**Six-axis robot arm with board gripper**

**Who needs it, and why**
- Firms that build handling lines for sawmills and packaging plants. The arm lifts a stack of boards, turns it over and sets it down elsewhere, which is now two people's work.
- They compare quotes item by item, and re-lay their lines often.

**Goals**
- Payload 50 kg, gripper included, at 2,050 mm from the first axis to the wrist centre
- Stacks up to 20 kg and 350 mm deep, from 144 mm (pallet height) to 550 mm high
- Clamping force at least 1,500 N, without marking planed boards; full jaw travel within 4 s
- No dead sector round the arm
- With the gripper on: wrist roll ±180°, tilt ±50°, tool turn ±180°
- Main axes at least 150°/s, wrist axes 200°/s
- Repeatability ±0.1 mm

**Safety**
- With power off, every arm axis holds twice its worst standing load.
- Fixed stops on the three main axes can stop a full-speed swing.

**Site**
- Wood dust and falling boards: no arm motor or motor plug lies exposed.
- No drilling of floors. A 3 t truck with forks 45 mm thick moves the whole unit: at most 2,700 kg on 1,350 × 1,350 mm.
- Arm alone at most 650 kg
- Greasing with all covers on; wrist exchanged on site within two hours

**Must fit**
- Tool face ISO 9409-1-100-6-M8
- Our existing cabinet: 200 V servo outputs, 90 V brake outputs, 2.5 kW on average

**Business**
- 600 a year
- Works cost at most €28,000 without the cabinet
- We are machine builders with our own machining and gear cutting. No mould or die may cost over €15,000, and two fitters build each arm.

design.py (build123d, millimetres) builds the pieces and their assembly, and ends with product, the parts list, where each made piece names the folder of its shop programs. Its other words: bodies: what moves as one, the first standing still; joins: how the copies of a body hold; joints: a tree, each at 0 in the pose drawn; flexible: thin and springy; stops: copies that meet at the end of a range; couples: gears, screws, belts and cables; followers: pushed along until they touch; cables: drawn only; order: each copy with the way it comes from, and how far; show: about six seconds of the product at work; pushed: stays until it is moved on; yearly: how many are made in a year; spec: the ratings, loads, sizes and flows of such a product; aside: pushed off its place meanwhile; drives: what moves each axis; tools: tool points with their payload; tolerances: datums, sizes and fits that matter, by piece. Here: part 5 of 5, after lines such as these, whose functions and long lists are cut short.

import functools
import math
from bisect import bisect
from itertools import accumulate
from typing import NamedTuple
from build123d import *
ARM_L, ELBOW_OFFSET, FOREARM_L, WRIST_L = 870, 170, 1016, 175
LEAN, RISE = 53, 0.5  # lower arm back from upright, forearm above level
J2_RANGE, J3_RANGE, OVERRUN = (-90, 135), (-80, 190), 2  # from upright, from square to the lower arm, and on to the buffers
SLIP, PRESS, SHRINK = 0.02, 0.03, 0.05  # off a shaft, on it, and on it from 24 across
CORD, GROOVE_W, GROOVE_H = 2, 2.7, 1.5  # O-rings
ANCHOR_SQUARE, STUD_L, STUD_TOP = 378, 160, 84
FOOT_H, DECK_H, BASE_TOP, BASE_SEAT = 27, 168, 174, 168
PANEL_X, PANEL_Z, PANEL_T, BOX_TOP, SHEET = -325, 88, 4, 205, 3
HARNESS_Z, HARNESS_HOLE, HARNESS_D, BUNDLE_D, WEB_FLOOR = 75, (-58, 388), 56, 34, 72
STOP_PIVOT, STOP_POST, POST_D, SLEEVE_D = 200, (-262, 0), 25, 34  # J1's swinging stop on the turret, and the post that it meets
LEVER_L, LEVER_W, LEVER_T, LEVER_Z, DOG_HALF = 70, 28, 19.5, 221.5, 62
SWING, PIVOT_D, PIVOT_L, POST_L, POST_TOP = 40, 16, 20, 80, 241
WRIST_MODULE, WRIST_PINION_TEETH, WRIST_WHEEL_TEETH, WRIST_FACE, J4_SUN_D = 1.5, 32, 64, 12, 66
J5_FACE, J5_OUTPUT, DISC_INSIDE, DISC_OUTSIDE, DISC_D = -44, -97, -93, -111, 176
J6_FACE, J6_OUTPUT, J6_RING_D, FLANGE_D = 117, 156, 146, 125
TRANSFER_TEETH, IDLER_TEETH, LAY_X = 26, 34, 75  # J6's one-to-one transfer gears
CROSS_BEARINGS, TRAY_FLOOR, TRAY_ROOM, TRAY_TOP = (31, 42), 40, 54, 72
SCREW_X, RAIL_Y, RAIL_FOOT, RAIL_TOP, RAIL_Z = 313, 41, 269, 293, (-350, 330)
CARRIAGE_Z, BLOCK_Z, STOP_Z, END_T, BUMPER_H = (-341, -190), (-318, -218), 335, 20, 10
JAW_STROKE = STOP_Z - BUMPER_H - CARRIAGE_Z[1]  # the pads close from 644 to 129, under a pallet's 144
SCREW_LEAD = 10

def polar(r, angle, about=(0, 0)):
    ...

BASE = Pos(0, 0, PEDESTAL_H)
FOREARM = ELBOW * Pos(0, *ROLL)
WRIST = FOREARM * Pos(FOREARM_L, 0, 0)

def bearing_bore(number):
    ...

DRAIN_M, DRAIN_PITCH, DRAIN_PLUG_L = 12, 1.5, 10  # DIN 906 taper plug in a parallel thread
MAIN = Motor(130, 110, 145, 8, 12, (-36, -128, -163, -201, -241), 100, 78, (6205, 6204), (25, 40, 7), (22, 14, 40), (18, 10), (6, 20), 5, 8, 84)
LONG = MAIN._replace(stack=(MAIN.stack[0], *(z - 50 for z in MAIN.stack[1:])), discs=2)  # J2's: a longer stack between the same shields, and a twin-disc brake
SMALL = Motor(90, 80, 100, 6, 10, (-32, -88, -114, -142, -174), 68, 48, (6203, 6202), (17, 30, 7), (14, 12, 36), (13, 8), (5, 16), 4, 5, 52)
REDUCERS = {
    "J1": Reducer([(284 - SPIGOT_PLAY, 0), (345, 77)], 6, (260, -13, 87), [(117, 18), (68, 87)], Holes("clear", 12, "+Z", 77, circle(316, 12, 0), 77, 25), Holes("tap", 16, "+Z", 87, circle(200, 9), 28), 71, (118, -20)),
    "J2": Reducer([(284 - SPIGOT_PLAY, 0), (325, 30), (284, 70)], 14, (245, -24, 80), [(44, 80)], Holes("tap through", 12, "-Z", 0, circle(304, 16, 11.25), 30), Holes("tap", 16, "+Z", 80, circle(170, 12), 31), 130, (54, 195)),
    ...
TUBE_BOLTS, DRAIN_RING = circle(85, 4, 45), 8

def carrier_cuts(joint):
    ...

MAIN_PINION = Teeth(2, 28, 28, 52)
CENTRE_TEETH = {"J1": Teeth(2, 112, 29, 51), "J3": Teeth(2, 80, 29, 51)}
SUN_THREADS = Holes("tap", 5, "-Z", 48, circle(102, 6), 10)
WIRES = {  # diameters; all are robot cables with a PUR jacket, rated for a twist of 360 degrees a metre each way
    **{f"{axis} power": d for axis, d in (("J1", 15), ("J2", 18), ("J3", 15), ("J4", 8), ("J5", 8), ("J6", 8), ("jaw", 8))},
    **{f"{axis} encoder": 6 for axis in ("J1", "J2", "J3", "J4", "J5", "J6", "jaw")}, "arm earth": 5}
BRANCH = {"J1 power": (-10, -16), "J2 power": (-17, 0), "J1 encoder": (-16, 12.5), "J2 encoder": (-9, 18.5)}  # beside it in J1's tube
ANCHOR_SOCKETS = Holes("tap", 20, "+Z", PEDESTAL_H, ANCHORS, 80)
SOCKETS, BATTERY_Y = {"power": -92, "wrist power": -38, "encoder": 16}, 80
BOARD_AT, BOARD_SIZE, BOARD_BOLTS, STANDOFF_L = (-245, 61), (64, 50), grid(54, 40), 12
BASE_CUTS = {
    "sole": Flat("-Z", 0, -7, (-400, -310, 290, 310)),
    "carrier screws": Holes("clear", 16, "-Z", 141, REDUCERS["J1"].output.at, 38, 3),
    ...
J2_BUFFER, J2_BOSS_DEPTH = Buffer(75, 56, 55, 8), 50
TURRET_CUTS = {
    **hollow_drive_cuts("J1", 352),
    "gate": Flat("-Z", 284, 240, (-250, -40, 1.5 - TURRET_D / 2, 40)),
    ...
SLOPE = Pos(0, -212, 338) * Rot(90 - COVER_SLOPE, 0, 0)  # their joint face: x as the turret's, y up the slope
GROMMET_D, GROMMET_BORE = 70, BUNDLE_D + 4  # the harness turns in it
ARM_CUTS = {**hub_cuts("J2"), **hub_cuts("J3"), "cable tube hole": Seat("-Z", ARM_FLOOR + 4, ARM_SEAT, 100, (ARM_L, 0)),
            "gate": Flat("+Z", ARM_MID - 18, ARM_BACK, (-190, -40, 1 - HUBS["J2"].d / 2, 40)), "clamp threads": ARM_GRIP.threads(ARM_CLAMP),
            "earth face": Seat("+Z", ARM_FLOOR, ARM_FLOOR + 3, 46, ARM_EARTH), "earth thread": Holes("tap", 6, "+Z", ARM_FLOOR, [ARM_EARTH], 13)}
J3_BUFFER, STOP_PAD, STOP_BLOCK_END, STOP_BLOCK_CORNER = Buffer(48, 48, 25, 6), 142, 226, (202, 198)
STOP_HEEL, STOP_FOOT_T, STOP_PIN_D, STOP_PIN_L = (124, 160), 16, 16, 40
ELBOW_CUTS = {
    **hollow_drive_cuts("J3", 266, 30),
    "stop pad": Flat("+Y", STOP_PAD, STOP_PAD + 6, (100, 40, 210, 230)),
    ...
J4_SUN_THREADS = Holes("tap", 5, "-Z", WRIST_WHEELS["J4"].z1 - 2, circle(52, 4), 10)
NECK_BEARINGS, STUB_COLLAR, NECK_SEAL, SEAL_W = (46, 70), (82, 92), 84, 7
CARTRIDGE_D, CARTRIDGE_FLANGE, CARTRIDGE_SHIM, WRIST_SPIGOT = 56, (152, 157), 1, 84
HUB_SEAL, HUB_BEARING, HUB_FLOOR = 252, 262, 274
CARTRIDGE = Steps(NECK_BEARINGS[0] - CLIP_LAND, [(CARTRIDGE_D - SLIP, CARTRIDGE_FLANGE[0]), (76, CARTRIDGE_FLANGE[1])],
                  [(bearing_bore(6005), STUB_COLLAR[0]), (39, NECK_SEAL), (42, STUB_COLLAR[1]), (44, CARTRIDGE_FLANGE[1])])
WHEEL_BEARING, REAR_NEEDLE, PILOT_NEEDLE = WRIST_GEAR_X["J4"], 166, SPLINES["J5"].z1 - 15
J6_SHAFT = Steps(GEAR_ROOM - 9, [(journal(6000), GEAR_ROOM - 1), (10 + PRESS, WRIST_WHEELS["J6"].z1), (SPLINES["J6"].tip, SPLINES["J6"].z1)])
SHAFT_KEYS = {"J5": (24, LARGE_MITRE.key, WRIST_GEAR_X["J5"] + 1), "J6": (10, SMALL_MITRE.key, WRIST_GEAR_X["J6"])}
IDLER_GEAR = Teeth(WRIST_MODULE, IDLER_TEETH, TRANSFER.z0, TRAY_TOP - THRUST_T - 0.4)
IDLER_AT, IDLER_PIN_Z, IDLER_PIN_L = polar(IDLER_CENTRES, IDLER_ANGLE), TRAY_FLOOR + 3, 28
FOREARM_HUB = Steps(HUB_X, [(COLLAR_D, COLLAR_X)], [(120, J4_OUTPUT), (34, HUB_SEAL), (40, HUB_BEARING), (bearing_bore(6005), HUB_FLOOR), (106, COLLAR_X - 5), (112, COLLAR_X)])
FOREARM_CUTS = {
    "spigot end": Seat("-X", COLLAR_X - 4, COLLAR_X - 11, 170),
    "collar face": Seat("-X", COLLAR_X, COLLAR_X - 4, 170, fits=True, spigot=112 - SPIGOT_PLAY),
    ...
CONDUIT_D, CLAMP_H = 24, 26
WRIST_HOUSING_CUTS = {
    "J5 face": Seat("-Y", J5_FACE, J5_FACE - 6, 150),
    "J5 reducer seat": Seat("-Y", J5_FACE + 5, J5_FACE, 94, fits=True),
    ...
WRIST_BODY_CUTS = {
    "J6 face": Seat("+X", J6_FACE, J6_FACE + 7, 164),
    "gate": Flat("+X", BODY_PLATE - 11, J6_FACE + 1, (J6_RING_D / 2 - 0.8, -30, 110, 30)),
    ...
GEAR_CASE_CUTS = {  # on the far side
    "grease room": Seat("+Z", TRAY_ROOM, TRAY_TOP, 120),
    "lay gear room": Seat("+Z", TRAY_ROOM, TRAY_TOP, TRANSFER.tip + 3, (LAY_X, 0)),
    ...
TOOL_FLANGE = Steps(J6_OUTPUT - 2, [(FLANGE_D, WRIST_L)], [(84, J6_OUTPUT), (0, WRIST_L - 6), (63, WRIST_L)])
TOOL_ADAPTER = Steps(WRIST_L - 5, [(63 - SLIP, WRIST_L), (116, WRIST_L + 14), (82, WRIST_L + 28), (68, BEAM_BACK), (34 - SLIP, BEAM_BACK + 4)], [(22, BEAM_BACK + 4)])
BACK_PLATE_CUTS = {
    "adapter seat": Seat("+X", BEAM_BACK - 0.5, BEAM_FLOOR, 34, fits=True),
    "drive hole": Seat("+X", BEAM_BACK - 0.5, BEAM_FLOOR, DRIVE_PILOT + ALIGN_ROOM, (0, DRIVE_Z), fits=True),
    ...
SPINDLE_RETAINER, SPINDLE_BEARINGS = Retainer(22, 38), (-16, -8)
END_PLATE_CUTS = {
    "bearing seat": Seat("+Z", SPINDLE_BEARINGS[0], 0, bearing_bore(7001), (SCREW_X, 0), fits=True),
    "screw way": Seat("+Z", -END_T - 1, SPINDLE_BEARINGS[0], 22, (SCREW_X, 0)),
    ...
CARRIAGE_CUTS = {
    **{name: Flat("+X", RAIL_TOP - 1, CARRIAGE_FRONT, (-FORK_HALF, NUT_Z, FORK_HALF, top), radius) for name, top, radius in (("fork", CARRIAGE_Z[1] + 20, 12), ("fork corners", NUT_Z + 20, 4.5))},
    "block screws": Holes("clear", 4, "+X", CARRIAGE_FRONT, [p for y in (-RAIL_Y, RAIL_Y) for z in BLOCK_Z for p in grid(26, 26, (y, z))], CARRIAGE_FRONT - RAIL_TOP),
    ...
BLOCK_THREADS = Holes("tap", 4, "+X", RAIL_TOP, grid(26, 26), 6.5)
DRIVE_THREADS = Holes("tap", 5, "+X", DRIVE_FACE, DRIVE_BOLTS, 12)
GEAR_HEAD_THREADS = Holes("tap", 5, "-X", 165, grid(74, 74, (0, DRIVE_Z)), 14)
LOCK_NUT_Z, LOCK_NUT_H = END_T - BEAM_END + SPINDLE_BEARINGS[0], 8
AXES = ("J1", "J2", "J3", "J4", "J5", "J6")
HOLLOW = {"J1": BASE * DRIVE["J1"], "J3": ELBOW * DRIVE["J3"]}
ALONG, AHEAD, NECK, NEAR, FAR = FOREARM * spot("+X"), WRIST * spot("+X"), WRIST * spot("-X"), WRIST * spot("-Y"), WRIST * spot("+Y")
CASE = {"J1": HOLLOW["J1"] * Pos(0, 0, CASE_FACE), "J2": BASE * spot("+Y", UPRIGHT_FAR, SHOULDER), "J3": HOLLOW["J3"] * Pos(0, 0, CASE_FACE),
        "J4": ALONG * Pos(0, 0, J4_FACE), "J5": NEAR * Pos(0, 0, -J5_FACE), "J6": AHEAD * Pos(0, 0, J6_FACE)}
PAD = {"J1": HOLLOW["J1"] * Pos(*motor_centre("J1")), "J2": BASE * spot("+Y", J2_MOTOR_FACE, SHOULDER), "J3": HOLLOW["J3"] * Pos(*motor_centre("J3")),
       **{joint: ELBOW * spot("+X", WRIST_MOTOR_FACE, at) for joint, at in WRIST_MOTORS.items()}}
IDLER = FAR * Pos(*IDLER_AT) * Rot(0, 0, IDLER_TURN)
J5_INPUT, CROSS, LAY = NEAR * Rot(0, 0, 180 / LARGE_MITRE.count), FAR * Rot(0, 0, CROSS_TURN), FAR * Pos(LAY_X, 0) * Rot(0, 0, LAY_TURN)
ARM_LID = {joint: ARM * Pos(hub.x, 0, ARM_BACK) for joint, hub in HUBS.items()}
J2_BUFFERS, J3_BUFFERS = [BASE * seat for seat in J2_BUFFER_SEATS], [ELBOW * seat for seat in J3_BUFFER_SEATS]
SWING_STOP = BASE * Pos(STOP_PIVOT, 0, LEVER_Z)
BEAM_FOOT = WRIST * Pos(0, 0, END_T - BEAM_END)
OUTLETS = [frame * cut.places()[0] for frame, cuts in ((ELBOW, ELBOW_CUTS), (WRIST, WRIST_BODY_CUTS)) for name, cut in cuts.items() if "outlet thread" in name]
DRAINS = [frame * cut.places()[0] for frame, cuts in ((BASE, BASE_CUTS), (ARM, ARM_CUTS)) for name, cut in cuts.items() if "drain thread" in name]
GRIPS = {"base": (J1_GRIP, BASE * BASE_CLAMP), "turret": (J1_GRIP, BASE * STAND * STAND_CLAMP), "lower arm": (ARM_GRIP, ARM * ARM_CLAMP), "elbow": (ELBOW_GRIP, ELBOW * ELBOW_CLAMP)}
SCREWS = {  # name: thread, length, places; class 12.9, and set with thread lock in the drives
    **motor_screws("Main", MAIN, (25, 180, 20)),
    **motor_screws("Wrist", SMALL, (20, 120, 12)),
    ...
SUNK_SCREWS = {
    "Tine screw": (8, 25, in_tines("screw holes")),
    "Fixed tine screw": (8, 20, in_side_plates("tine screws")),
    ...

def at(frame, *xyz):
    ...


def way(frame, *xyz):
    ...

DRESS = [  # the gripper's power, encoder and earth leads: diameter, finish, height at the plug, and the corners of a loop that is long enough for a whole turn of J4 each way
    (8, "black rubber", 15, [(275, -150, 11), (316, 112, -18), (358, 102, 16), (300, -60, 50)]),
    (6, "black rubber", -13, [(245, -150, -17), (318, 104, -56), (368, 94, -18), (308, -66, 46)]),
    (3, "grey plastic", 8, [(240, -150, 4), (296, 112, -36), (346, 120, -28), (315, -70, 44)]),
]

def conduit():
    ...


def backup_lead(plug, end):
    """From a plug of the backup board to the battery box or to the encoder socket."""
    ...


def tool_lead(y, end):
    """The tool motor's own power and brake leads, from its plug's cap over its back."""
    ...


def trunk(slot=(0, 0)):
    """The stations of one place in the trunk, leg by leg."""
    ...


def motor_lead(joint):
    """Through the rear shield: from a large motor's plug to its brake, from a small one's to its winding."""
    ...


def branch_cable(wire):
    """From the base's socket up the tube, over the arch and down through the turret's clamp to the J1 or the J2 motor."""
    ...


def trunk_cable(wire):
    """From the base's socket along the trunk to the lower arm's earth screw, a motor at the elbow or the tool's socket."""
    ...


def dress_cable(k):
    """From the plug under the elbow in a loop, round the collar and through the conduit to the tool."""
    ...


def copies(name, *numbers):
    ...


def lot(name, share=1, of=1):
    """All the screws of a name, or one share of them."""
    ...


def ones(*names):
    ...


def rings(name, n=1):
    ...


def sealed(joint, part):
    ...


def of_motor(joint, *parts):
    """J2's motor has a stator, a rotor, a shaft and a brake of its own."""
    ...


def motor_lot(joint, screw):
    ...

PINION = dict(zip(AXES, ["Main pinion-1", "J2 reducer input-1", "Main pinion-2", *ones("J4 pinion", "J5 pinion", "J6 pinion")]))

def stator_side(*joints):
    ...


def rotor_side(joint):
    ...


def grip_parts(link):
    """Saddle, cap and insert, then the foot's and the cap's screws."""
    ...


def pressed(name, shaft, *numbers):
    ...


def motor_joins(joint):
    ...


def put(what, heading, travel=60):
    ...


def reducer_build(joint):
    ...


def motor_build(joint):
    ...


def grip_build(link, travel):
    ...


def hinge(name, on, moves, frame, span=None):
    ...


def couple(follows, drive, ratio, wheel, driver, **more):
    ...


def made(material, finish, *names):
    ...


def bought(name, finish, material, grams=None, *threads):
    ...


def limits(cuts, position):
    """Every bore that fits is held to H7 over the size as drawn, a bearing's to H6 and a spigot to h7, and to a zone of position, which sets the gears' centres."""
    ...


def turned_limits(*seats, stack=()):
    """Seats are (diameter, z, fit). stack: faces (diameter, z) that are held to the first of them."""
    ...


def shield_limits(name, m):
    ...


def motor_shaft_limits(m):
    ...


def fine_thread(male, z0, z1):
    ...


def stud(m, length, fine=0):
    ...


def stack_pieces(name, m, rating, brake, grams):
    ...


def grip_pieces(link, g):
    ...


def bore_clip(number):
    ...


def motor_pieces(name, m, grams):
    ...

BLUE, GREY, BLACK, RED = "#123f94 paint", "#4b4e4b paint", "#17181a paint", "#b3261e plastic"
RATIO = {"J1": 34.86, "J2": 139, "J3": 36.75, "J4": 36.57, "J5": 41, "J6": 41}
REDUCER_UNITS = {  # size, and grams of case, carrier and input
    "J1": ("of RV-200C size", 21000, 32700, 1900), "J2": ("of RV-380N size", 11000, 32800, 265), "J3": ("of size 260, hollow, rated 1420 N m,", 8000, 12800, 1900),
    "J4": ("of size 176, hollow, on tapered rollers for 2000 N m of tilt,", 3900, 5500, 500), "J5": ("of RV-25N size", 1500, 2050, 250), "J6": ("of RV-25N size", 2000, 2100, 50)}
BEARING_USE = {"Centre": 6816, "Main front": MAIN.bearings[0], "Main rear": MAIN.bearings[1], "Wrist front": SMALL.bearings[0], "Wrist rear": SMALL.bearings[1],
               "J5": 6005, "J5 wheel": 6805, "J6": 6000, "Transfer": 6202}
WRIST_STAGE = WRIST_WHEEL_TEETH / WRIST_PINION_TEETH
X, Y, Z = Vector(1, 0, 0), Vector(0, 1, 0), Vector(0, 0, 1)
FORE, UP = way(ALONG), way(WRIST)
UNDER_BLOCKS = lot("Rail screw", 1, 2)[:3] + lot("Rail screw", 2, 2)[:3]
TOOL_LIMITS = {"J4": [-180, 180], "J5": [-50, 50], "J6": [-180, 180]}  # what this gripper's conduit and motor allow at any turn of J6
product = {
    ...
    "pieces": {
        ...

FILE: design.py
        **made("aluminium 6061-T6", "aluminium", "Tool adapter", "Back plate", "Near side plate", "Far side plate", "End plate", "Jaw slide", "Fixed jaw mount", "Jaw plate", "Fixed jaw plate"),
        **made("aluminium 7075-T6", "aluminium", "Right tine", "Left tine", "Fixed tine"),
        **made("mild steel S235", GREY, "Connector panel", "Box lid"),
        **made("mild steel S235", BLUE, "Shoulder lid", "Elbow lid", "Wrist gear lid"),
        **made("mild steel S235", "zinc steel", "Conduit bracket", "Harness bracket", "Hub retainer", "Spindle retainer"),
        **made("structural steel S355", "zinc steel", "Swing stop"),
        **made("steel C45", "steel", "Cable tube", "Neck cartridge"),
        **made("alloy steel 42CrMo4", "blackened steel", "Wrist disc", "Tool flange"),
        **made("alloy steel 42CrMo4", "steel", "Main motor shaft", "J2 motor shaft", "Wrist motor shaft", "J5 stub shaft", "J5 coupling", "J5 shaft"),
        **made("bearing steel 100Cr6", "steel", "J6 shaft"),
        **made("case-hardening steel 16MnCr5", "steel", "Main pinion", "J1 centre gear", "J3 centre gear", "J4 pinion", "J5 pinion", "J6 pinion",
               "J4 gear", "J5 gear", "J6 gear", "Transfer gear shaft", "Idler gear", "J6 stub shaft"),
        **made("rubber NBR", "#5a3328 rubber", "Jaw pad"),
        **made("rubber NBR", "black rubber", "Rubber sole"),
        **made("FR4", "green plastic", "Backup board"),
        **{name: {"bought": f"ISO4762 M{m}x{length}", "finish": "blackened steel"} for name, (m, length, _) in SCREWS.items()},
        **{name: {"bought": f"ISO4762 M{SCREWS[name][0]}x{SCREWS[name][1]}", "finish": finish} for finish, names in (
            (BLUE, ("J2 case screw", "Shoulder cover screw", "Elbow cover screw", "Collar screw", "Neck screw")), ("zinc steel", ("Side plate screw", "Adapter screw", "Gear head screw"))) for name in names},
        **{name: {"bought": f"ISO10642 M{m}x{length}"} for name, (m, length, _) in SUNK_SCREWS.items()},
        **{f"{name} bearing {ring} ring": {"bought": f"BEARING {number}"} for name, number in BEARING_USE.items() for ring in ("inner", "outer")},
        **{f"Centre bearing {ring} ring": bought("deep groove ball bearing 6816, 80x100x10", "steel", "steel", grams) for ring, grams in (("inner", 55), ("outer", 95))},
        **{f"Spindle bearing {ring} ring": bought("angular-contact ball bearing 7001 A, 12x28x8, one of a matched pair", "steel", "steel", grams) for ring, grams in (("inner", 6), ("outer", 14))},
        **{f"{joint} reducer {part}": bought(f"cycloidal reducer {unit[0]} with the arm maker's flanges, {RATIO[joint]}:1, with main and input bearings", finish, "steel", grams, *threads)
           for joint, unit in REDUCER_UNITS.items() for part, finish, grams, threads in (
               ("case", BLACK, unit[1], [REDUCERS[joint].case_holes] if joint == "J2" else []), ("carrier", "blackened steel", unit[2], carrier_cuts(joint).values()),
               ("input", "steel", unit[3], {"J1": [SUN_THREADS], "J3": [SUN_THREADS], "J4": [J4_SUN_THREADS]}.get(joint, [])))},
        **{f"{joint} {part} O-ring": {"bought": f"ORING {bore}x{CORD}"} for joint, r in REDUCERS.items() for part, (bore, _) in zip(("case", "carrier"), r.o_rings)},
        **stack_pieces("Main", MAIN, "20 N m, 4.5 kW, 200 V, 4500 rpm", 35, (5600, 3000, 2800, 90, 180)),
        **stack_pieces("J2", LONG, "30 N m, 5.5 kW, 200 V, 4500 rpm", 60, (8400, 4600, 2750, 90, 180)),
        **stack_pieces("Wrist", SMALL, "4 N m, 1 kW, 200 V, 5000 rpm", 8, (1700, 650, 930, 45, 70)),
        **motor_pieces("Main", MAIN, (220, 30)),
        **motor_pieces("Wrist", SMALL, (90, 12)),
        "Pedestal": bought("precast concrete pedestal with four M20 sockets", "#c6c2b2 paint", "concrete", 1_790_000, ANCHOR_SOCKETS),
        "Anchor stud": {**bought(f"threaded stud DIN 976 M20x{STUD_L}, class 10.9", "zinc steel", "steel"), **stud(20, STUD_L)},
        "Anchor nut": {"bought": "ISO4032 M20"},
        "Anchor washer": {"bought": "ISO7089 M20"},
        "Standoff": {"bought": f"STANDOFF M3x{STANDOFF_L}"},
        **{name: {"bought": "ISO2338 8x20"} for name in ("Flange pin", "Wrist pin", "Gear case pin", "End plate pin", "Beam pin")},
        **{name: bought("diamond locating pin 8x20, press-fit shank", "steel", "bearing steel 100Cr6") for name in ("Collar pin", "Neck pin")},
        "Tine pin": {"bought": "ISO2338 10x20"},
        "Stop block pin": bought(f"hardened dowel pin {STOP_PIN_D}x{STOP_PIN_L}, ground {PRESS} oversize", "steel", "bearing steel 100Cr6"),
        "Idler pin": bought(f"hardened dowel pin ISO 8734 12x{IDLER_PIN_L}", "steel", "bearing steel 100Cr6"),
        **{f"{name} socket": bought(f"heavy-duty connector Han 10B, {use}", "aluminium", "aluminium", 210) for name, use in (
            ("Power", "power inlet socket, 9 x 40 A and 12 x 10 A"), ("Wrist power", "power inlet socket, 16 x 16 A and 17 x 10 A, 250 V"), ("Encoder", "signal socket, 42 x 10 A"))},
        "Earth washer": bought("toothed lock washer DIN 6798 A 6.4", "zinc steel", "steel"),
        "Earth lug": bought("crimp ring lug M6, 6 mm2", "zinc steel", "copper"),
        **{name[:-2]: piece for link, (g, _) in GRIPS.items() for name, piece in zip(grip_parts(link), grip_pieces(link, g))},
        "Web bush": bought(f"slit multi-cable strain-relief grommet for a {HARNESS_D} hole", "black rubber", "rubber NBR", 70),
        "Grease plug": {"bought": "ISO4026 M6x8"},  # set with thread sealant
        "Drain plug": {**bought(f"grease drain plug DIN 906 M{DRAIN_M}x{DRAIN_PITCH}", "blackened steel", "steel"), **stud(DRAIN_M, DRAIN_PLUG_L, DRAIN_PITCH)},
        "Drain O-ring": {"bought": f"ORING {DRAIN_RING}x{CORD}"},
        "Tool connector": bought("heavy-duty connector Han 6B, socket and plug, 8 x 16 A and 12 x 10 A, 250 V", "aluminium", "aluminium", 340),  # mated, as one solid
        "Battery box": bought("encoder backup battery box with four 1.5 V cells, 6 V", "black plastic", "ABS", 380),
        "Stop post": bought(f"dowel pin ISO 2338 {POST_D}x{POST_L}, tempered", "blackened steel", "alloy steel 42CrMo4"),
        "Post buffer": bought(f"urethane buffer sleeve {POST_D}x{SLEEVE_D}", "black rubber", "TPU", 17),
        "Stop pivot": {**bought(f"shoulder screw ISO 7379 {PIVOT_D}x{PIVOT_L}, M12, with thread lock", "blackened steel", "steel"), **stud(12, 18)},
        "Grease nipple": {**bought("grease nipple DIN 71412 A M6", "zinc steel", "steel", 4), **stud(6, 5)},
        **{name: bought("urethane stop buffer {}x{}x{} on a steel foot".format(*b), "black rubber", "steel", grams)
           for name, b, grams in (("Stop buffer", J2_BUFFER, 470), ("J3 stop buffer", J3_BUFFER, 150))},  # foot and urethane as one solid
        "Grommet": bought(f"split cable grommet {GROMMET_BORE}x{GROMMET_D}", "black rubber", "rubber NBR", 35),
        "Harness sleeve": bought("split cable guide sleeve 53x57 with bell mouth", "black rubber", "TPU", 45),
        "Tube seal": bought("radial shaft seal 65x90x10 FKM", "black rubber", "rubber FKM", 40),
        "Wrist seal": bought("radial shaft seal 45x62x8 FKM", "black rubber", "rubber FKM", 18),
        **{f"{joint} key": bought("parallel key DIN 6885 A {0}x{0}x{1}".format(*key[1]), "steel", "steel") for joint, key in SHAFT_KEYS.items()},
        "Circlip": {**bought("circlip DIN 471 25x1.2", "blackened steel", "spring steel"), "flexible": True},
        "Cartridge shim": bought("peel shim 56.5x76x1 with four holes, in layers of 0.05", "steel", "steel"),
        "Drive shim": bought("motor flange shim pack 82x82x1, in steps of 0.05", "steel", "steel"),
        "Gear thrust washer": bought("bronze thrust washer 12x32x2.5", "brass", "phosphor bronze"),
        "Cartridge circlip": bore_clip(6005),
        "Hub seal": bought("radial shaft seal 25x40x7 FKM", "black rubber", "rubber FKM", 8),
        "Neck seal": bought("radial shaft seal 30x42x7 FKM", "black rubber", "rubber FKM", 8),
        "Needle seal": bought("radial shaft seal G 12x16x3", "black rubber", "rubber NBR", 1),
        "Mitre spacer": bought("ground spacer ring 25x32x2", "steel", "steel"),
        "Inner neck spacer": bought("ground spacer ring 25x31x12", "steel", "steel"),
        "Outer neck spacer": bought("ground spacer ring 41x47x12", "steel", "steel"),
        "Thrust washer": bought("bronze thrust washer 12x22x2, in steps of 0.05", "brass", "phosphor bronze"),
        "Shim pack": bought("hardened shim rings 12x24, in steps of 0.05", "steel", "spring steel"),
        "Thrust bearing": bought("needle thrust bearing AXK 1226 with washer AS 1226", "steel", "steel", 6),  # as one solid; the washer stands still on the lid
        **{name: bought("needle roller bearing HK1210", "steel", "steel", 5) for name in ("Needle bearing", "Pilot needle bearing")},  # cup and rollers as one solid
        "J5 mitre gear": bought("hardened mitre gear, module 2, 26 teeth", "steel", "case-hardening steel 16MnCr5", 130),
        "J6 mitre gear": bought("hardened mitre gear, module 1.5, 20 teeth", "steel", "case-hardening steel 16MnCr5", 34),
        "Conduit clamp": bought("conduit holder NW 17", "black plastic", "PA6", 35),
        "Bumper": {**bought("rubber bumper 20x10 with M6 stud", "black rubber", "rubber NR", 10), **stud(6, 10)},
        "Guide rail": bought("profile rail guide size 15, 680 long, two blocks", "steel", "steel", 850),

        "Guide block": bought("profile rail guide size 15, 680 long, two blocks", "steel", "steel", 150, BLOCK_THREADS),
        "Ball screw": {**bought("ball screw 16x10 with flanged nut", "steel", "steel", 900), **fine_thread(True, LOCK_NUT_Z + 2, LOCK_NUT_Z - LOCK_NUT_H - 1)},
        "Spindle lock nut": {**bought("self-locking spindle nut M12x1", "blackened steel", "steel"), **fine_thread(False, 0, -LOCK_NUT_H)},
        "Ball nut": bought("ball screw 16x10 with flanged nut", "steel", "steel", 190),
        **{name: bought("right-angle servo gear motor 750 W, 200 V, 3:1, 4 N m, with brake and absolute encoder", finish, material, grams, *threads) for name, finish, material, grams, threads in (
            ("Tool motor", BLACK, "aluminium", 4600, [DRIVE_THREADS, GEAR_HEAD_THREADS]), ("Tool motor output", "steel", "steel", 100, []),
            ("Tool encoder", RED, "PBT-GF30", 200, []), ("Tool motor plug", "black plastic", "PA6", 80, []))},
    },
    "bodies": {
        "base": ["Base-1"],
        "turret": [*ones("Turret", "Shoulder housing", "Shoulder cover", "Centre bearing outer ring", "Tube seal"), *sealed("J1", "case"), *sealed("J2", "case"), *stator_side("J1", "J2"),
                   "Web bush-1", "Harness bracket-1", *lot("Harness bracket screw"), *grip_parts("turret"),
                   *copies("Stop buffer", 1, 2), *copies("Grease nipple", 1, 2), "Stop pivot-1", *lot("J1 case screw"), *lot("J2 case screw"), *lot("Buffer screw"),
                   *lot("Shoulder housing screw"), *lot("Shoulder cover screw")],
        "swing stop": ["Swing stop-1"],
        "lower arm": [*ones("Lower arm", "Shoulder lid", "Elbow lid", "Grommet"), *sealed("J2", "carrier"), *sealed("J3", "carrier"), "Cable tube-2", *copies("Harness sleeve", 3, 4),
                      *grip_parts("lower arm"), "Earth washer-2", "Earth lug-1", *lot("Arm earth screw"),
                      *lot("Cable tube screw", 2, 2), *lot("J2 carrier screw"), *lot("J3 carrier screw"), *lot("Arm lid screw"), *copies("Drain plug", 2, 3)],
        "elbow": [*ones("Elbow housing", "Elbow cover", "Tool connector", "J6 bearing outer ring", "Chin screw"), *sealed("J3", "case"), *sealed("J4", "case"), "Centre bearing outer ring-2",
                  "Tube seal-2", *stator_side("J3", "J4", "J5", "J6"), *copies("Grease nipple", 3, 4), *lot("J3 case screw"), *lot("J4 case screw"),
                  *lot("Elbow cover screw"), *lot("Tool connector screw"), "Grease plug-1", *grip_parts("elbow"),
                  "Stop block-1", *copies("J3 stop buffer", 1, 2), *copies("Stop block pin", 1, 2), *lot("Stop block screw"), *lot("Stop foot screw"), *lot("J3 buffer screw")],
        "forearm": [*ones("Forearm", "Forearm hub", "Wrist housing", "Conduit bracket", "Neck cartridge", "Neck seal", "Hub seal"), *sealed("J4", "carrier"), *sealed("J5", "case"), *copies("Conduit clamp", 1, 2),
                    *copies("J5 bearing outer ring", 1, 2, 3), *copies("Transfer bearing outer ring", 1, 2), *lot("J4 carrier screw"), *lot("J5 case screw"), *lot("Collar screw"), *lot("Neck screw"),
                    *lot("Clamp screw"), *lot("Bracket screw"), *ones("Cartridge shim", "Cartridge circlip", "Outer neck spacer", "Hub retainer", "Collar pin", "Neck pin"), *lot("Cartridge screw"), *lot("Retainer screw", 1, 2)],
        "wrist": [*ones("Wrist body", "Wrist disc", "Wrist pin", "Wrist gear case", "Wrist gear lid", "Wrist seal"), *sealed("J5", "carrier"), *sealed("J6", "case"), "Grease nipple-5", "Grease plug-2",
                  "Idler pin-1", *copies("Gear case pin", 1, 2),
                  *copies("Transfer bearing outer ring", 3, 4), *lot("J5 carrier screw"), *lot("J6 case screw"), *lot("Wrist disc screw"), *lot("Gear case screw"), *lot("Gear lid screw")],
        "tool": [*ones("Tool flange", "Flange pin", "Tool adapter", "Back plate", "Near side plate", "Far side plate", "End plate", "Spindle retainer", "Fixed jaw mount", "Fixed jaw plate",
                       "Jaw pad", "Drive gusset", "Drive shim", "Tool motor", "Tool encoder", "Tool motor plug"), *sealed("J6", "carrier"), *copies("Bumper", 1, 2, 3, 4),
                 *(copy for name in ("Fixed tine", "End plate pin", "Beam pin", "Guide rail", "Spindle bearing outer ring") for copy in copies(name, 1, 2)), *copies("Tine pin", 1, 2, 3, 4),
                 *lot("J6 carrier screw"), *lot("Adapter screw"), *lot("Beam screw"), *lot("Rail screw"), *lot("Tool motor screw"), *lot("Gear head screw"), *lot("Jaw block screw"),
                 *lot("Side plate screw"), *lot("Fixed tine screw"), *lot("Mount screw"), *lot("Retainer screw", 2, 2), *lot("Jaw plate screw", 1, 2)],
        "jaw": [*ones("Jaw slide", "Ball nut", "Jaw plate", "Right tine", "Left tine"), "Jaw pad-2", *copies("Guide block", 1, 2, 3, 4), *lot("Slide screw"),
                *lot("Nut flange screw"), *lot("Tine screw"), *copies("Tine pin", 5, 6, 7, 8), *lot("Jaw plate screw", 2, 2)],
        "jaw spindle": [*ones("Ball screw", "Tool motor output", "Spindle lock nut"), *copies("Spindle bearing inner ring", 1, 2)],
        **{f"{joint} rotor": rotor_side(joint) for joint in AXES},
        **{f"{joint} input": [*ones(f"{joint} centre gear", f"{joint} reducer input"), f"Centre bearing inner ring-{n}", *lot("Centre gear screw", n, 2)] for n, joint in enumerate(HOLLOW, 1)},
        "J4 input": [*ones("J4 gear", "J4 reducer input", "J5 wheel bearing outer ring"), *lot("J4 gear screw")],
        "J5 input": ["J5 reducer input-1", "J5 mitre gear-2"],
        "J6 input": ["J6 reducer input-1", "J6 mitre gear-4"],
        "J5 shaft": [*ones("J5 shaft", "J5 gear", "Pilot needle bearing", "J5 coupling", "J5 stub shaft", "Mitre spacer", "Inner neck spacer", "J5 mitre gear", "J5 wheel bearing inner ring"),
                     *copies("Needle seal", 1, 2, 3, 4), *copies("Circlip", 1, 2), *(copy for name in ("J5 key", "Needle bearing", "J5 bearing inner ring") for copy in copies(name, 1, 2, 3))],
        "J6 shaft": [*ones("J6 shaft", "J6 gear", "Gear thrust washer", "J6 stub shaft", "J6 mitre gear", "J6 bearing inner ring"), *copies("J6 key", 1, 2), *copies("Thrust washer", 1, 2)],
        **{f"{name} shaft": [f"Transfer gear shaft-{n}", f"J6 mitre gear-{n + 1}", f"J6 key-{n + 2}", f"Shim pack-{n}", f"Thrust bearing-{n}", *copies("Transfer bearing inner ring", 2 * n - 1, 2 * n)]
           for n, name in enumerate(("cross", "lay"), 1)},
        "idler": ["Idler gear-1", "Needle bearing-4", *copies("Thrust washer", 3, 4)],
    },
    # Lip seals, dowels and standoffs are drawn at their nominal size and are sold oversize; the standoffs are clinched.
    # The wrist gear case, its lid and the neck cartridge's flange are bedded in liquid gasket, which is not drawn
    "joins": [
        *(join for joint in AXES for join in motor_joins(joint)),
        *pressed("Centre", "J1 centre gear-1", 1), *pressed("Centre", "J3 centre gear-1", 2),
        *pressed("J5 wheel", "J5 shaft-1", 1), *pressed("J5", "J5 shaft-1", 1), *pressed("J5", "J5 stub shaft-1", 2, 3), *pressed("J6", "J6 shaft-1", 1),
        *pressed("Transfer", "Transfer gear shaft-1", 1, 2), *pressed("Transfer", "Transfer gear shaft-2", 3, 4), *pressed("Spindle", "Ball screw-1", 1, 2),
        *([*pair, "press"] for pair in (
            *zip(copies("Harness sleeve", 1, 2, 3, 4), copies("Cable tube", 1, 1, 2, 2)),
            ("Tube seal-1", "Turret-1"), ("Tube seal-2", "Elbow housing-1"), ("Wrist seal-1", "Wrist gear case-1"), ("Web bush-1", "Turret-1"),
            ("Hub seal-1", "Forearm hub-1"), ("Neck seal-1", "Neck cartridge-1"), ("Stop post-1", "Base-1"), ("Post buffer-1", "Stop post-1"),
            ("Idler pin-1", "Wrist gear case-1"), ("Needle bearing-4", "Idler gear-1"), ("Gear case pin-1", "Wrist body-1"), ("Gear case pin-2", "Wrist body-1"),
            ("Collar pin-1", "Forearm hub-1"), ("Neck pin-1", "Wrist housing-1"), *((pin, "Tool adapter-1") for pin in copies("Beam pin", 1, 2)),
            *((pin, host) for pin in copies("Stop block pin", 1, 2) for host in ("Elbow housing-1", "Stop block-1")),
            *((pin, "End plate-1") for pin in copies("End plate pin", 1, 2)), *zip(copies("Tine pin", *range(1, 9)), copies("Fixed tine", 1, 1, 2, 2) + ["Jaw slide-1"] * 4),
            ("J5 gear-1", "J5 shaft-1"), ("Needle bearing-1", "J5 shaft-1"), ("Needle seal-1", "J5 shaft-1"), ("J6 gear-1", "J6 shaft-1"), ("Pilot needle bearing-1", "J5 shaft-1"),
            *((copy, "J5 stub shaft-1") for copy in ("Needle bearing-2", "Needle bearing-3", "Needle seal-2", "J5 coupling-1", "J5 mitre gear-1")),
            ("J5 mitre gear-2", "J5 reducer input-1"), ("J6 mitre gear-1", "J6 stub shaft-1"), ("J6 mitre gear-2", "Transfer gear shaft-1"),
            ("J6 mitre gear-3", "Transfer gear shaft-2"), ("J6 mitre gear-4", "J6 reducer input-1"), ("Flange pin-1", "Tool flange-1"), ("Wrist pin-1", "Wrist body-1"))),
        *([standoff, "Box lid-1", "press"] for standoff in copies("Standoff", 1, 2, 3, 4)),
        *([*grip_parts(link)[1:3], "clamp"] for link in GRIPS),
        ["Jaw pad-1", "Fixed jaw plate-1", "glue"], ["Jaw pad-2", "Jaw plate-1", "glue"],
        *([sole, "Pedestal-1", "glue"] for sole in copies("Rubber sole", 1, 2, 3, 4)),
    ],
    # J1, J2 and J3 meet buffered stops just past their ranges. The wrist's ranges are the bare arm's; with this gripper the controller holds it to TOOL_LIMITS.
    "joints": [
        hinge("J1", "base", "turret", BASE * Pos(0, 0, BASE_TOP), [-180, 180]),
        hinge("J2", "turret", "lower arm", CASE["J2"], [LEAN + end for end in J2_RANGE]),
        hinge("J3", "lower arm", "elbow", CASE["J3"] * Rot(180, 0, 0), [LEAN - RISE + end for end in J3_RANGE]),
        hinge("J4", "elbow", "forearm", CASE["J4"], [-360, 360]),
        hinge("J5", "forearm", "wrist", CASE["J5"], [-125, 125]),
        hinge("J6", "wrist", "tool", CASE["J6"], [-360, 360]),
        {"name": "jaw", "type": "slide", "on": "tool", "moves": "jaw", "at": at(WRIST, RAIL_TOP, 0, BLOCK_Z[0]), "axis": UP, "range": [0, JAW_STROKE]},
        hinge("jaw spindle", "tool", "jaw spindle", BEAM_FOOT * Pos(SCREW_X, 0, SPINDLE_BEARINGS[1])),
        hinge("swing stop", "turret", "swing stop", SWING_STOP * Pos(0, 0, LEVER_T / 2), [-SWING, SWING]),
        *(hinge(f"{joint} rotor", "turret" if joint in ("J1", "J2") else "elbow", f"{joint} rotor", PAD[joint]) for joint in AXES),
        *(hinge(f"{joint} input", link, f"{joint} input", CASE[joint]) for joint, link in (("J1", "turret"), ("J3", "elbow"), ("J4", "elbow"), ("J5", "forearm"), ("J6", "wrist"))),
        hinge("J5 shaft", "forearm", "J5 shaft", ALONG * Pos(0, 0, HUB_BEARING)),
        hinge("J6 shaft", "forearm", "J6 shaft", ALONG * Pos(0, 0, J6_SHAFT.start)),  # it runs in the elbow housing and in the J5 shafts
        hinge("cross shaft", "forearm", "cross shaft", CROSS * Pos(0, 0, CROSS_BEARINGS[1])),
        hinge("idler", "wrist", "idler", IDLER * Pos(0, 0, IDLER_GEAR.z0 + WRIST_FACE / 2)),
        hinge("lay shaft", "wrist", "lay shaft", LAY * Pos(0, 0, CROSS_BEARINGS[1])),
    ],
    "stops": [{"joint": "jaw", "at": 0, "between": ["Jaw slide-1", "Bumper-1"]}, {"joint": "jaw", "at": JAW_STROKE, "between": ["Jaw slide-1", "Bumper-3"]},
              *({"joint": "swing stop", "at": end, "between": ["Swing stop-1", "Turret-1"]} for end in (-SWING, SWING))],
    "followers": [{"joint": "swing stop", "between": ["Swing stop-1", "Post buffer-1"], "pushed": True}],
    # The wrist's shafts are coaxial: the controller adds J4's turn to the J5 and J6 motors, and J5's turn to the J6 motor.
    # Each couple gives only the share of its own axis
    "couples": [
        *(couple("J2 rotor" if joint == "J2" else f"{joint} input", joint, RATIO[joint], f"{joint} reducer input-1", f"{joint} reducer carrier-1", unit=True) for joint in AXES),
        *(couple(f"{joint} rotor", f"{joint} input", -CENTRE_TEETH[joint].count / MAIN_PINION.count, PINION[joint], f"{joint} centre gear-1") for joint in HOLLOW),
        couple("J4 rotor", "J4 input", -WRIST_STAGE, "J4 pinion-1", "J4 gear-1"),
        couple("J5 shaft", "J5 input", 1, "J5 mitre gear-1", "J5 mitre gear-2"),
        couple("J5 rotor", "J5 shaft", -WRIST_STAGE, "J5 pinion-1", "J5 gear-1"),
        couple("lay shaft", "J6 input", -1, "J6 mitre gear-3", "J6 mitre gear-4"),
        couple("idler", "lay shaft", -TRANSFER_TEETH / IDLER_TEETH, "Idler gear-1", "Transfer gear shaft-2"),
        couple("cross shaft", "idler", -IDLER_TEETH / TRANSFER_TEETH, "Transfer gear shaft-1", "Idler gear-1"),
        couple("J6 shaft", "cross shaft", 1, "J6 mitre gear-1", "J6 mitre gear-2"),
        couple("J6 rotor", "J6 shaft", -WRIST_STAGE, "J6 pinion-1", "J6 gear-1"),
        couple("jaw spindle", "jaw", -360 / SCREW_LEAD, "Ball screw-1", "Ball nut-1", unit=True),
    ],
    # Rated torque is the motor's through the gearing at 85% (80% in the wrist), or the reducer's own where that is less; J6's is what its mitre gears bear.
    # The brakes hold 2.5 times the greatest standing load or more; J2's alone stops a full-speed downward swing with the rated load within 30 degrees.
    # The J6 motor turns with J4 as well as with J5.
    # The jaw's peak is what its motor could give; the controller limits it to 2000 N, for the rail screws' sake
    "drives": [
        *({"joint": joint, "by": of_motor(joint, "stator", "rotor"), "rated": rated, "peak": peak, "speed": speed, "brake": True, **more} for joint, rated, peak, speed, more in (
            ("J1", 1960, 4900, 175, {}), ("J2", 3540, 6600, 175, {}), ("J3", 1420, 2450, 175, {}),
            ("J4", 230, 660, 250, {}), ("J5", 245, 610, 250, {"with": "J4"}), ("J6", 165, 410, 355, {"with": "J5"}))),
        {"joint": "jaw", "by": ones("Tool motor", "Tool motor output"), "rated": 2000, "peak": 4000, "speed": 150, "brake": True},
    ],
    "tools": [{"on": "Tool flange-1", "at": at(WRIST, WRIST_L, 0, 0), "payload_kg": 50}],
    # Supply, all from the controller's cabinet through the sockets of the base:
    #   200 V three-phase from one fused servo amplifier an axis: J1 and J3 17 A (41 A peak) on 4 x 6 mm2, J2 30 A (56 A for under a second) on 4 x 10 mm2 (power socket),
    #     J4 to J6 and the jaw 5 A (15 A peak) on 4 x 1 mm2 (wrist power socket); the fourth core earths the motor and its link, the earth screw the base,
    #     a lead of 6 mm2 from the power socket's earth terminal the lower arm, and one from the tool connector's shell the gripper;
    #   90 V DC, 0.4 A for each brake, from the cabinet's brake outputs, on a pair in that motor's power cable;
    #   each winding's thermistor on a second pair in that cable, through the same plug and leads as the winding, to its amplifier;
    #   5 V, 0.3 A, a serial pair and a battery core for each encoder, in its encoder cable (encoder socket, 7 x 5 of its 42 contacts);
    #   6 V, under 1 mA, from the battery box through the backup board and its 100 mA fuse, which keeps the turn counts while the cabinet is off:
    #     each of the board's seven leads is crimped into one contact with an encoder's battery core, and its return with their 0 V.
    # The stop buttons of cabinet and pendant and the fence's gate switch open two contactors ahead of the amplifiers and drop the brake outputs;
    #   each amplifier's dynamic brake relay then shorts its winding through resistors, which slows the arm while the brakes close.
    "cables": [
        *({"d": d, "finish": "green plastic" if "earth" in wire else "black rubber", "through": (branch_cable if wire in BRANCH else trunk_cable)(wire)} for wire, d in WIRES.items()),
        *({"d": d, "finish": finish, "through": dress_cable(k)} for k, (d, finish, *_) in enumerate(DRESS)),
        *({"d": 4, "finish": "black plastic", "through": motor_lead(joint)} for joint in AXES),
        *({"d": BUNDLE_D, "finish": "black rubber", "through": through} for through in (  # woven sleeves keep the trunk from chafing in its arch, outside, and in the lower arm
            trunk()["arch"], [*trunk()["loop"], ["lower arm", at(ARM_LID["J2"], 0, 0, SHEET + 3), -Y]], trunk()["arm"])),
        {"d": CONDUIT_D, "finish": "black plastic", "through": conduit()},
        *({"d": 6, "finish": "black rubber", "through": tool_lead(y, end)} for y, end in ((-8, 192), (8, 212))),
        {"d": 3, "finish": "red plastic", "through": backup_lead("battery", (PANEL_X - PANEL_T + 18, BATTERY_Y, PANEL_Z))},
        {"d": 5, "finish": "grey plastic", "through": backup_lead("encoders", (PANEL_X - PANEL_T + 14, SOCKETS["encoder"], PANEL_Z + 26))},
    ],
    # The arm is built on a stand that leaves the base open below. The harness is drawn in before the J3 motor goes on, and its grips and split grommets close round it;
    # its contacts go into the sockets from inside
    "order": [
        *reducer_build("J1"), put("J1 centre gear-1", Z), put(lot("Centre gear screw", 1, 2), Z), put(rings("Centre"), Z),
        {"group": "turret", "steps": [{"put": ["Turret-1"]}, put("Tube seal-1", -Z, 130), put("Swing stop-1", -Z), put("Stop pivot-1", -Z)]}, put("@turret", Z, 130), put(lot("J1 case screw"), -Z, 120),
        put("Cable tube-1", -Z, 180), put(lot("Cable tube screw", 1, 2), -Z), put("Harness sleeve-1", -Z, 100), put("Harness sleeve-2", Z, 100), put("Base-1", -Z, 80), put(lot("J1 carrier screw"), -Z, 220),
        put("Connector panel-1", -X), put(ones("Power socket", "Encoder socket", "Wrist power socket", "Battery box", "Earth washer"), -X),
        put(lot("Socket screw") + lot("Panel screw") + lot("Earth screw"), -X),
        {"group": "box lid", "steps": [{"put": ["Box lid-1"]}, put(copies("Standoff", 1, 2, 3, 4), Z), put("Backup board-1", -Z), put(lot("Board screw"), -Z)]},
        {"put": ["@box lid"], "path": [Z * 20, -X * 200]}, put(lot("Box lid screw"), Z, 25), put("Stop post-1", Z), put("Post buffer-1", Z),
        put(copies("Grease nipple", 1, 2), Z), put("Drain plug-1", X), put("Web bush-1", Y),
        {"group": "J2 reducer", "steps": [*reducer_build("J2")]}, put("@J2 reducer", Y, 120), put(lot("J2 case screw"), -Y, 90),
        *(put(what, way(seat), 70) for n, seat in enumerate(J2_BUFFERS, 1) for what in (f"Stop buffer-{n}", lot("Buffer screw", n, 2))),
        motor_build("J1"), put("@J1 motor", Z, 90), put(motor_lot("J1", "motor"), Z, 260),
        {"put": ["Shoulder housing-1"], "path": [-Y * 43, Z * 420]}, put(lot("Shoulder housing screw"), -Y, 200),
        motor_build("J2"), put("@J2 motor", -Y, 320), put(motor_lot("J2", "motor"), -Y, 260),
        {"put": ["Harness bracket-1"], "path": [Z * 40 - X * 4, -Y * 250]}, {"put": lot("Harness bracket screw"), "path": [Z * 60, -Y * 250]},
        put("Lower arm-1", Y, 100), put(lot("J2 carrier screw"), Y, 130), *(put(f"Drain plug-{n}", way(DRAINS[n - 1]), 30) for n in (2, 3)),
        {"group": "elbow", "steps": [
            *reducer_build("J3"), put("J3 centre gear-1", -Y), put(lot("Centre gear screw", 2, 2), -Y), put(rings("Centre", 2), -Y),
            {"group": "elbow housing", "steps": [{"put": ["Elbow housing-1"]}, put("Tube seal-2", Y, 110)]}, put("@elbow housing", -Y, 130), put(lot("J3 case screw"), Y, 90),
            put("Cable tube-2", Y, 180), put(lot("Cable tube screw", 2, 2), Y), put("Harness sleeve-3", Y, 100), put("Harness sleeve-4", -Y, 100),
            put("Grease nipple-3", -UP), put(["Grease nipple-4", "Grease plug-1"], FORE)]},
        put("@elbow", -Y), put(lot("J3 carrier screw"), Y, 130),
        put("Stop block-1", Y, 130), put(lot("Stop block screw") + lot("Stop foot screw"), Y, 130), put(copies("Stop block pin", 1, 2), Y, 130),
        *({"put": what, "path": [way(seat) * 40, Y * 120]} for n, seat in enumerate(J3_BUFFERS, 1) for what in (copies("J3 stop buffer", n), lot("J3 buffer screw", n, 2))),
        {"group": "J6 shaft", "steps": [{"put": ["J6 shaft-1"]}, put("J6 key-1", Y), put("J6 gear-1", -FORE), put(rings("J6"), -FORE)]}, put("@J6 shaft", FORE, 110),
        put("Gear thrust washer-1", FORE, 800),
        {"group": "J5 shaft", "steps": [{"put": ["J5 shaft-1"]}, put(rings("J5 wheel"), -FORE), put("J5 key-1", Y), put("J5 gear-1", -FORE), put("Needle seal-1", -FORE), put("Needle bearing-1", -FORE),
                                        put("Needle seal-3", FORE), put("Pilot needle bearing-1", FORE), put("Needle seal-4", FORE)]}, put("@J5 shaft", FORE, 900),
        {"group": "J4 reducer", "steps": [*reducer_build("J4"), put("J4 gear-1", -FORE), put(lot("J4 gear screw"), -FORE)]}, put("@J4 reducer", FORE, 900),
        put(lot("J4 case screw"), FORE, 80), put("Forearm hub-1", FORE, 800), put(lot("J4 carrier screw"), FORE, 80), put("Hub seal-1", FORE, 800),
        *(put(what, FORE, 800) for what in ("Circlip-1", rings("J5"), "Circlip-2", "Hub retainer-1")), put(lot("Retainer screw", 1, 2), FORE),
        put("Collar pin-1", FORE), put("Forearm-1", FORE, 750), *({"put": lot("Collar screw", n, 2), "path": [FORE * 38, side * 120]} for n, side in ((1, -Y), (2, Y))),
        *(step for joint in ("J4", "J5", "J6") for step in (motor_build(joint), put(f"@{joint} motor", -FORE, 400), put(motor_lot(joint, "motor"), -FORE, 200))),
        *grip_build("base", 170), *grip_build("turret", 220), *grip_build("lower arm", 100), *grip_build("elbow", 160), *(put(what, Y, 100) for what in ("Earth washer-2", "Earth lug-1", "Arm earth screw-1")),
        motor_build("J3"), put("@J3 motor", -Y, 320), put(motor_lot("J3", "motor"), -Y, 260),
        {"group": "wrist input", "steps": [
            {"put": ["J5 stub shaft-1"]}, put("Needle bearing-3", FORE), put("Needle bearing-2", -FORE), put("Needle seal-2", -FORE),
            put("J5 key-3", Y), {"group": "J6 stub", "steps": [{"put": ["J6 stub shaft-1"]}, put("Thrust washer-2", FORE, 110)]}, put("@J6 stub", -FORE, 110), put("J5 coupling-1", -FORE, 80),
            {"group": "cartridge", "steps": [{"put": ["Neck cartridge-1"]}, put("Neck seal-1", -FORE, 90), put(rings("J5", 3), FORE),
                                             put(ones("Inner neck spacer", "Outer neck spacer"), FORE), put(rings("J5", 2), FORE), put("Cartridge circlip-1", FORE)]},
            put("@cartridge", FORE, 170),
            put("Mitre spacer-1", FORE), {"put": ["J5 key-2"], "path": [Y * 4, FORE * 40]}, put("J5 mitre gear-1", FORE), put("Thrust washer-1", FORE), {"put": ["J6 key-2"], "path": [Y * 4, FORE * 30]}, put("J6 mitre gear-1", FORE),
            put("Cartridge shim-1", FORE, 160)]},
        {"group": "wrist", "steps": [
            {"put": ["Wrist housing-1"]}, put("@wrist input", -FORE, 170), put(lot("Cartridge screw"), -FORE), put("Neck pin-1", -FORE),
            {"group": "J5 reducer", "steps": [*reducer_build("J5"), put("J5 mitre gear-2", Y)]}, put("@J5 reducer", -Y), put(lot("J5 case screw"), -Y, 80),
            put("Wrist body-1", FORE), put("Wrist pin-1", -Y), put("Wrist disc-1", -Y), put([*lot("J5 carrier screw"), *lot("Wrist disc screw"), "Grease nipple-5"], -Y),
            put("Grease plug-2", way(OUTLETS[-1])), put(copies("Gear case pin", 1, 2), Y), put("Wrist gear case-1", Y), put("Wrist seal-1", Y), put(lot("Gear case screw"), Y),
            *(step for name, shaft, n in (("Cross", CROSS, 1), ("Lay", LAY, 2)) for step in (
                {"group": f"{name} shaft", "steps": [{"put": [f"Transfer gear shaft-{n}"]}, put(rings("Transfer", 2 * n), -Y), put(rings("Transfer", 2 * n - 1), -Y),
                                                     put(f"J6 key-{n + 2}", way(shaft, 1, 0, 0)), put(f"J6 mitre gear-{n + 1}", -Y)]}, put(f"@{name} shaft", Y, 80))),
            put("Idler pin-1", Y), put("Thrust washer-3", Y), {"group": "idler", "steps": [{"put": ["Idler gear-1"]}, put("Needle bearing-4", Y)]}, put("@idler", Y), put("Thrust washer-4", Y),
            put(copies("Shim pack", 1, 2), Y), put(copies("Thrust bearing", 1, 2), Y), put("Wrist gear lid-1", Y), put(lot("Gear lid screw"), Y),
            {"group": "J6 reducer", "steps": [*reducer_build("J6"), put("J6 mitre gear-4", -FORE)]}, put("@J6 reducer", FORE), put(lot("J6 case screw"), FORE),
            put("Tool flange-1", FORE), put([*lot("J6 carrier screw"), "Flange pin-1"], FORE)]},
        put("@wrist", FORE, 80), *({"put": lot("Neck screw", k + 1, 4), "path": [-FORE * 35, way(FOREARM, 0, *polar(80, 45 + 90 * k))]} for k in range(4)),
        put(ones("Shoulder lid", "Elbow lid"), Y), put("Grommet-1", Y), put(lot("Arm lid screw"), Y),
        put("Shoulder cover-1", -Y, 260), put(lot("Shoulder cover screw"), way(SLOPE), 30),
        {"put": ["Elbow cover-1"], "path": [-FORE * 40, UP * 24.5, -FORE * 300]}, *({"put": lot("Elbow cover screw", n, 3), "path": [-FORE * 25, side * 100]} for n, side in enumerate((-Y, UP, Y), 1)),
        put(ones("Chin screw", "Tool connector"), FORE), put(lot("Tool connector screw"), FORE, 110),
        put(ones("Conduit bracket", "Conduit clamp"), UP), put(lot("Bracket screw"), UP, 30), put("Conduit clamp-2", UP), put(lot("Clamp screw"), UP),
        {"group": "pedestal", "steps": [{"put": ["Pedestal-1"]}, put(copies("Rubber sole", 1, 2, 3, 4), -Z), put(copies("Anchor stud", 1, 2, 3, 4), Z, 90)]}, put("@pedestal", -Z, 100),  # the arm is lowered onto it
        *({"put": copies(name, *pair), "path": [Z * 60, side * 150]} for name in ("Anchor washer", "Anchor nut") for pair, side in (((1, 2), -Y), ((3, 4), Y))),
        put("Tool adapter-1", FORE), put(lot("Adapter screw"), FORE, 110), put("Back plate-1", FORE), put(lot("Beam screw"), FORE), put(copies("Beam pin", 1, 2), FORE),
        put("Drive shim-1", -FORE), put(ones("Tool motor", "Tool motor output", "Tool encoder", "Tool motor plug"), -FORE, 100), put(lot("Gear head screw"), -FORE, 200),
        put("Drive gusset-1", -FORE, 20), put(lot("Tool motor screw"), FORE, 100),
        put([*copies("Guide rail", 1), *copies("Guide block", 1, 2)], FORE), put([*copies("Guide rail", 2), *copies("Guide block", 3, 4)], FORE),
        put([screw for screw in lot("Rail screw") if screw not in UNDER_BLOCKS], FORE), {**put(UNDER_BLOCKS, FORE), "aside": {block: UP * 200 for block in copies("Guide block", 1, 2, 3, 4)}},
        {"group": "upper end", "steps": [{"put": ["Fixed jaw mount-1"]}, put(copies("Bumper", 3, 4), -UP)]}, put("@upper end", FORE, 80), put(lot("Jaw block screw", 1, 2), -FORE),
        {"group": "jaw drive", "steps": [
            {"put": ones("Ball screw", "Ball nut")}, put("Jaw slide-1", -UP, 200), put(lot("Nut flange screw"), UP, 150),
            {"group": "lower end", "steps": [{"put": ["End plate-1"]}, *(put(what, UP) for what in (rings("Spindle"), rings("Spindle", 2), "Spindle retainer-1", lot("Retainer screw", 2, 2), copies("Bumper", 1, 2)))]},
            put("@lower end", -UP), put("Spindle lock nut-1", -UP)]},
        {"put": ["@jaw drive"], "path": [-UP * 60, FORE * 90]}, put(lot("Slide screw"), FORE), put(lot("Jaw block screw", 2, 2), -FORE),
        *(put(what, side) for n, tine, side in ((1, "Right tine-1", Y), (2, "Left tine-1", -Y)) for what in (copies("Tine pin", 2 * n + 3, 2 * n + 4), tine, lot("Tine screw", n, 2))),
        *(step for n, name, side in ((1, "Near", -Y), (2, "Far", Y)) for step in (
            {"group": f"{name} side", "steps": [{"put": [f"Fixed tine-{n}"]}, *(put(what, side) for what in (copies("Tine pin", 2 * n - 1, 2 * n), f"{name} side plate-1", lot("Fixed tine screw", n, 2)))]},
            put(f"@{name} side", side), put([f"End plate pin-{n}", *lot("Side plate screw", n, 2), *lot("Mount screw", n, 2)], side))),
        *(put(what, out) for n, plate, out in ((1, "Fixed jaw plate-1", -UP), (2, "Jaw plate-1", UP)) for what in (plate, lot("Jaw plate screw", n, 2), f"Jaw pad-{n}")),
    ],
    "show": [
        {"move": {"J1": -25, "J2": 40, "J3": 35, "J6": 180}, "seconds": 1.1},
        {"move": {"J1": -40, "J2": 72, "J3": 49, "J5": 23}, "seconds": 0.6},
        {"move": {"jaw": 260}, "seconds": 1.8},
        {"move": {"J1": -20, "J2": 50, "J3": 55, "J5": 0}, "seconds": 0.6},
        {"move": {"J1": 25, "J4": 180}, "seconds": 1.2},
        {"move": {"J1": 45, "J2": 72, "J3": 49, "J5": -23}, "seconds": 0.6},
        {"move": {"jaw": 180}, "seconds": 0.7},
    ],
    "tolerances": {
        "Base": limits(BASE_CUTS, 0.12), "Turret": limits(TURRET_CUTS, 0.08), "Lower arm": limits(ARM_CUTS, 0.3), "Elbow housing": limits(ELBOW_CUTS, 0.06),
        "Forearm": limits(FOREARM_CUTS, 0.15), "Wrist housing": limits(WRIST_HOUSING_CUTS, 0.04), "Wrist body": limits(WRIST_BODY_CUTS, 0.04), "Wrist gear case": limits(GEAR_CASE_CUTS, 0.04),
        "Back plate": limits(BACK_PLATE_CUTS, 0.15), "End plate": limits(END_PLATE_CUTS, 0.06), "Jaw slide": limits(CARRIAGE_CUTS, 0.06),
        **shield_limits("Main", MAIN), **shield_limits("Wrist", SMALL),
        **{f"{name} motor shaft": motor_shaft_limits(m) for name, m in (("Main", MAIN), ("J2", LONG), ("Wrist", SMALL))},
        "J4 gear": turned_limits((bearing_bore(6805), WHEEL_BEARING + 4, "H6"), (J4_SUN_D, J4_SUN_THREADS.level + 1, "H6")),
        "Forearm hub": turned_limits(*((d, z - 2, size) for (d, z), size in zip(FOREARM_HUB.inside, ("H7", None, "H8", "H6", None, "H7")) if size)),
        "Neck cartridge": turned_limits((bearing_bore(6005), NECK_BEARINGS[1], "H6"), (CARTRIDGE_D - SLIP, NECK_BEARINGS[1], "h6"), (CARTRIDGE.inside[2][0], NECK_SEAL + 3, "H8")),
        "Wrist disc": turned_limits((REDUCERS["J5"].carrier[0], -J5_OUTPUT - 1, "H7"), (DISC_D - SLIP, -J5_OUTPUT, "h7")),
        "Tool flange": turned_limits((REDUCERS["J6"].carrier[0], J6_OUTPUT - 1, "H7"), (TOOL_FLANGE.inside[-1][0], WRIST_L - 3, "H7"), (FLANGE_D, WRIST_L - 3, "h7")),
        "Tool adapter": turned_limits(*((d, z - 2, "h7") for d, z in (TOOL_ADAPTER.outside[0], TOOL_ADAPTER.outside[-1]))),
        "together": [["Tool flange", "Tool adapter"], ["Wrist disc", "Wrist body"], ["Wrist gear case", "Wrist body"], ["Right tine", "Jaw slide"], ["Left tine", "Jaw slide"],
                     ["Tool adapter", "Back plate"], ["Stop block", "Elbow housing"],
                     *([f"{side} side plate", other] for side in ("Near", "Far") for other in ("Fixed tine", "End plate"))],
    },
    # The arm's 560 kg, with an estimated 24 kg of gripper and 1790 kg of pedestal and soles.
    "spec": {"grams": 560_000 + 24_000 + 1_790_000, "volts": 200, "watts": 2500, "tool_limits": TOOL_LIMITS},
}
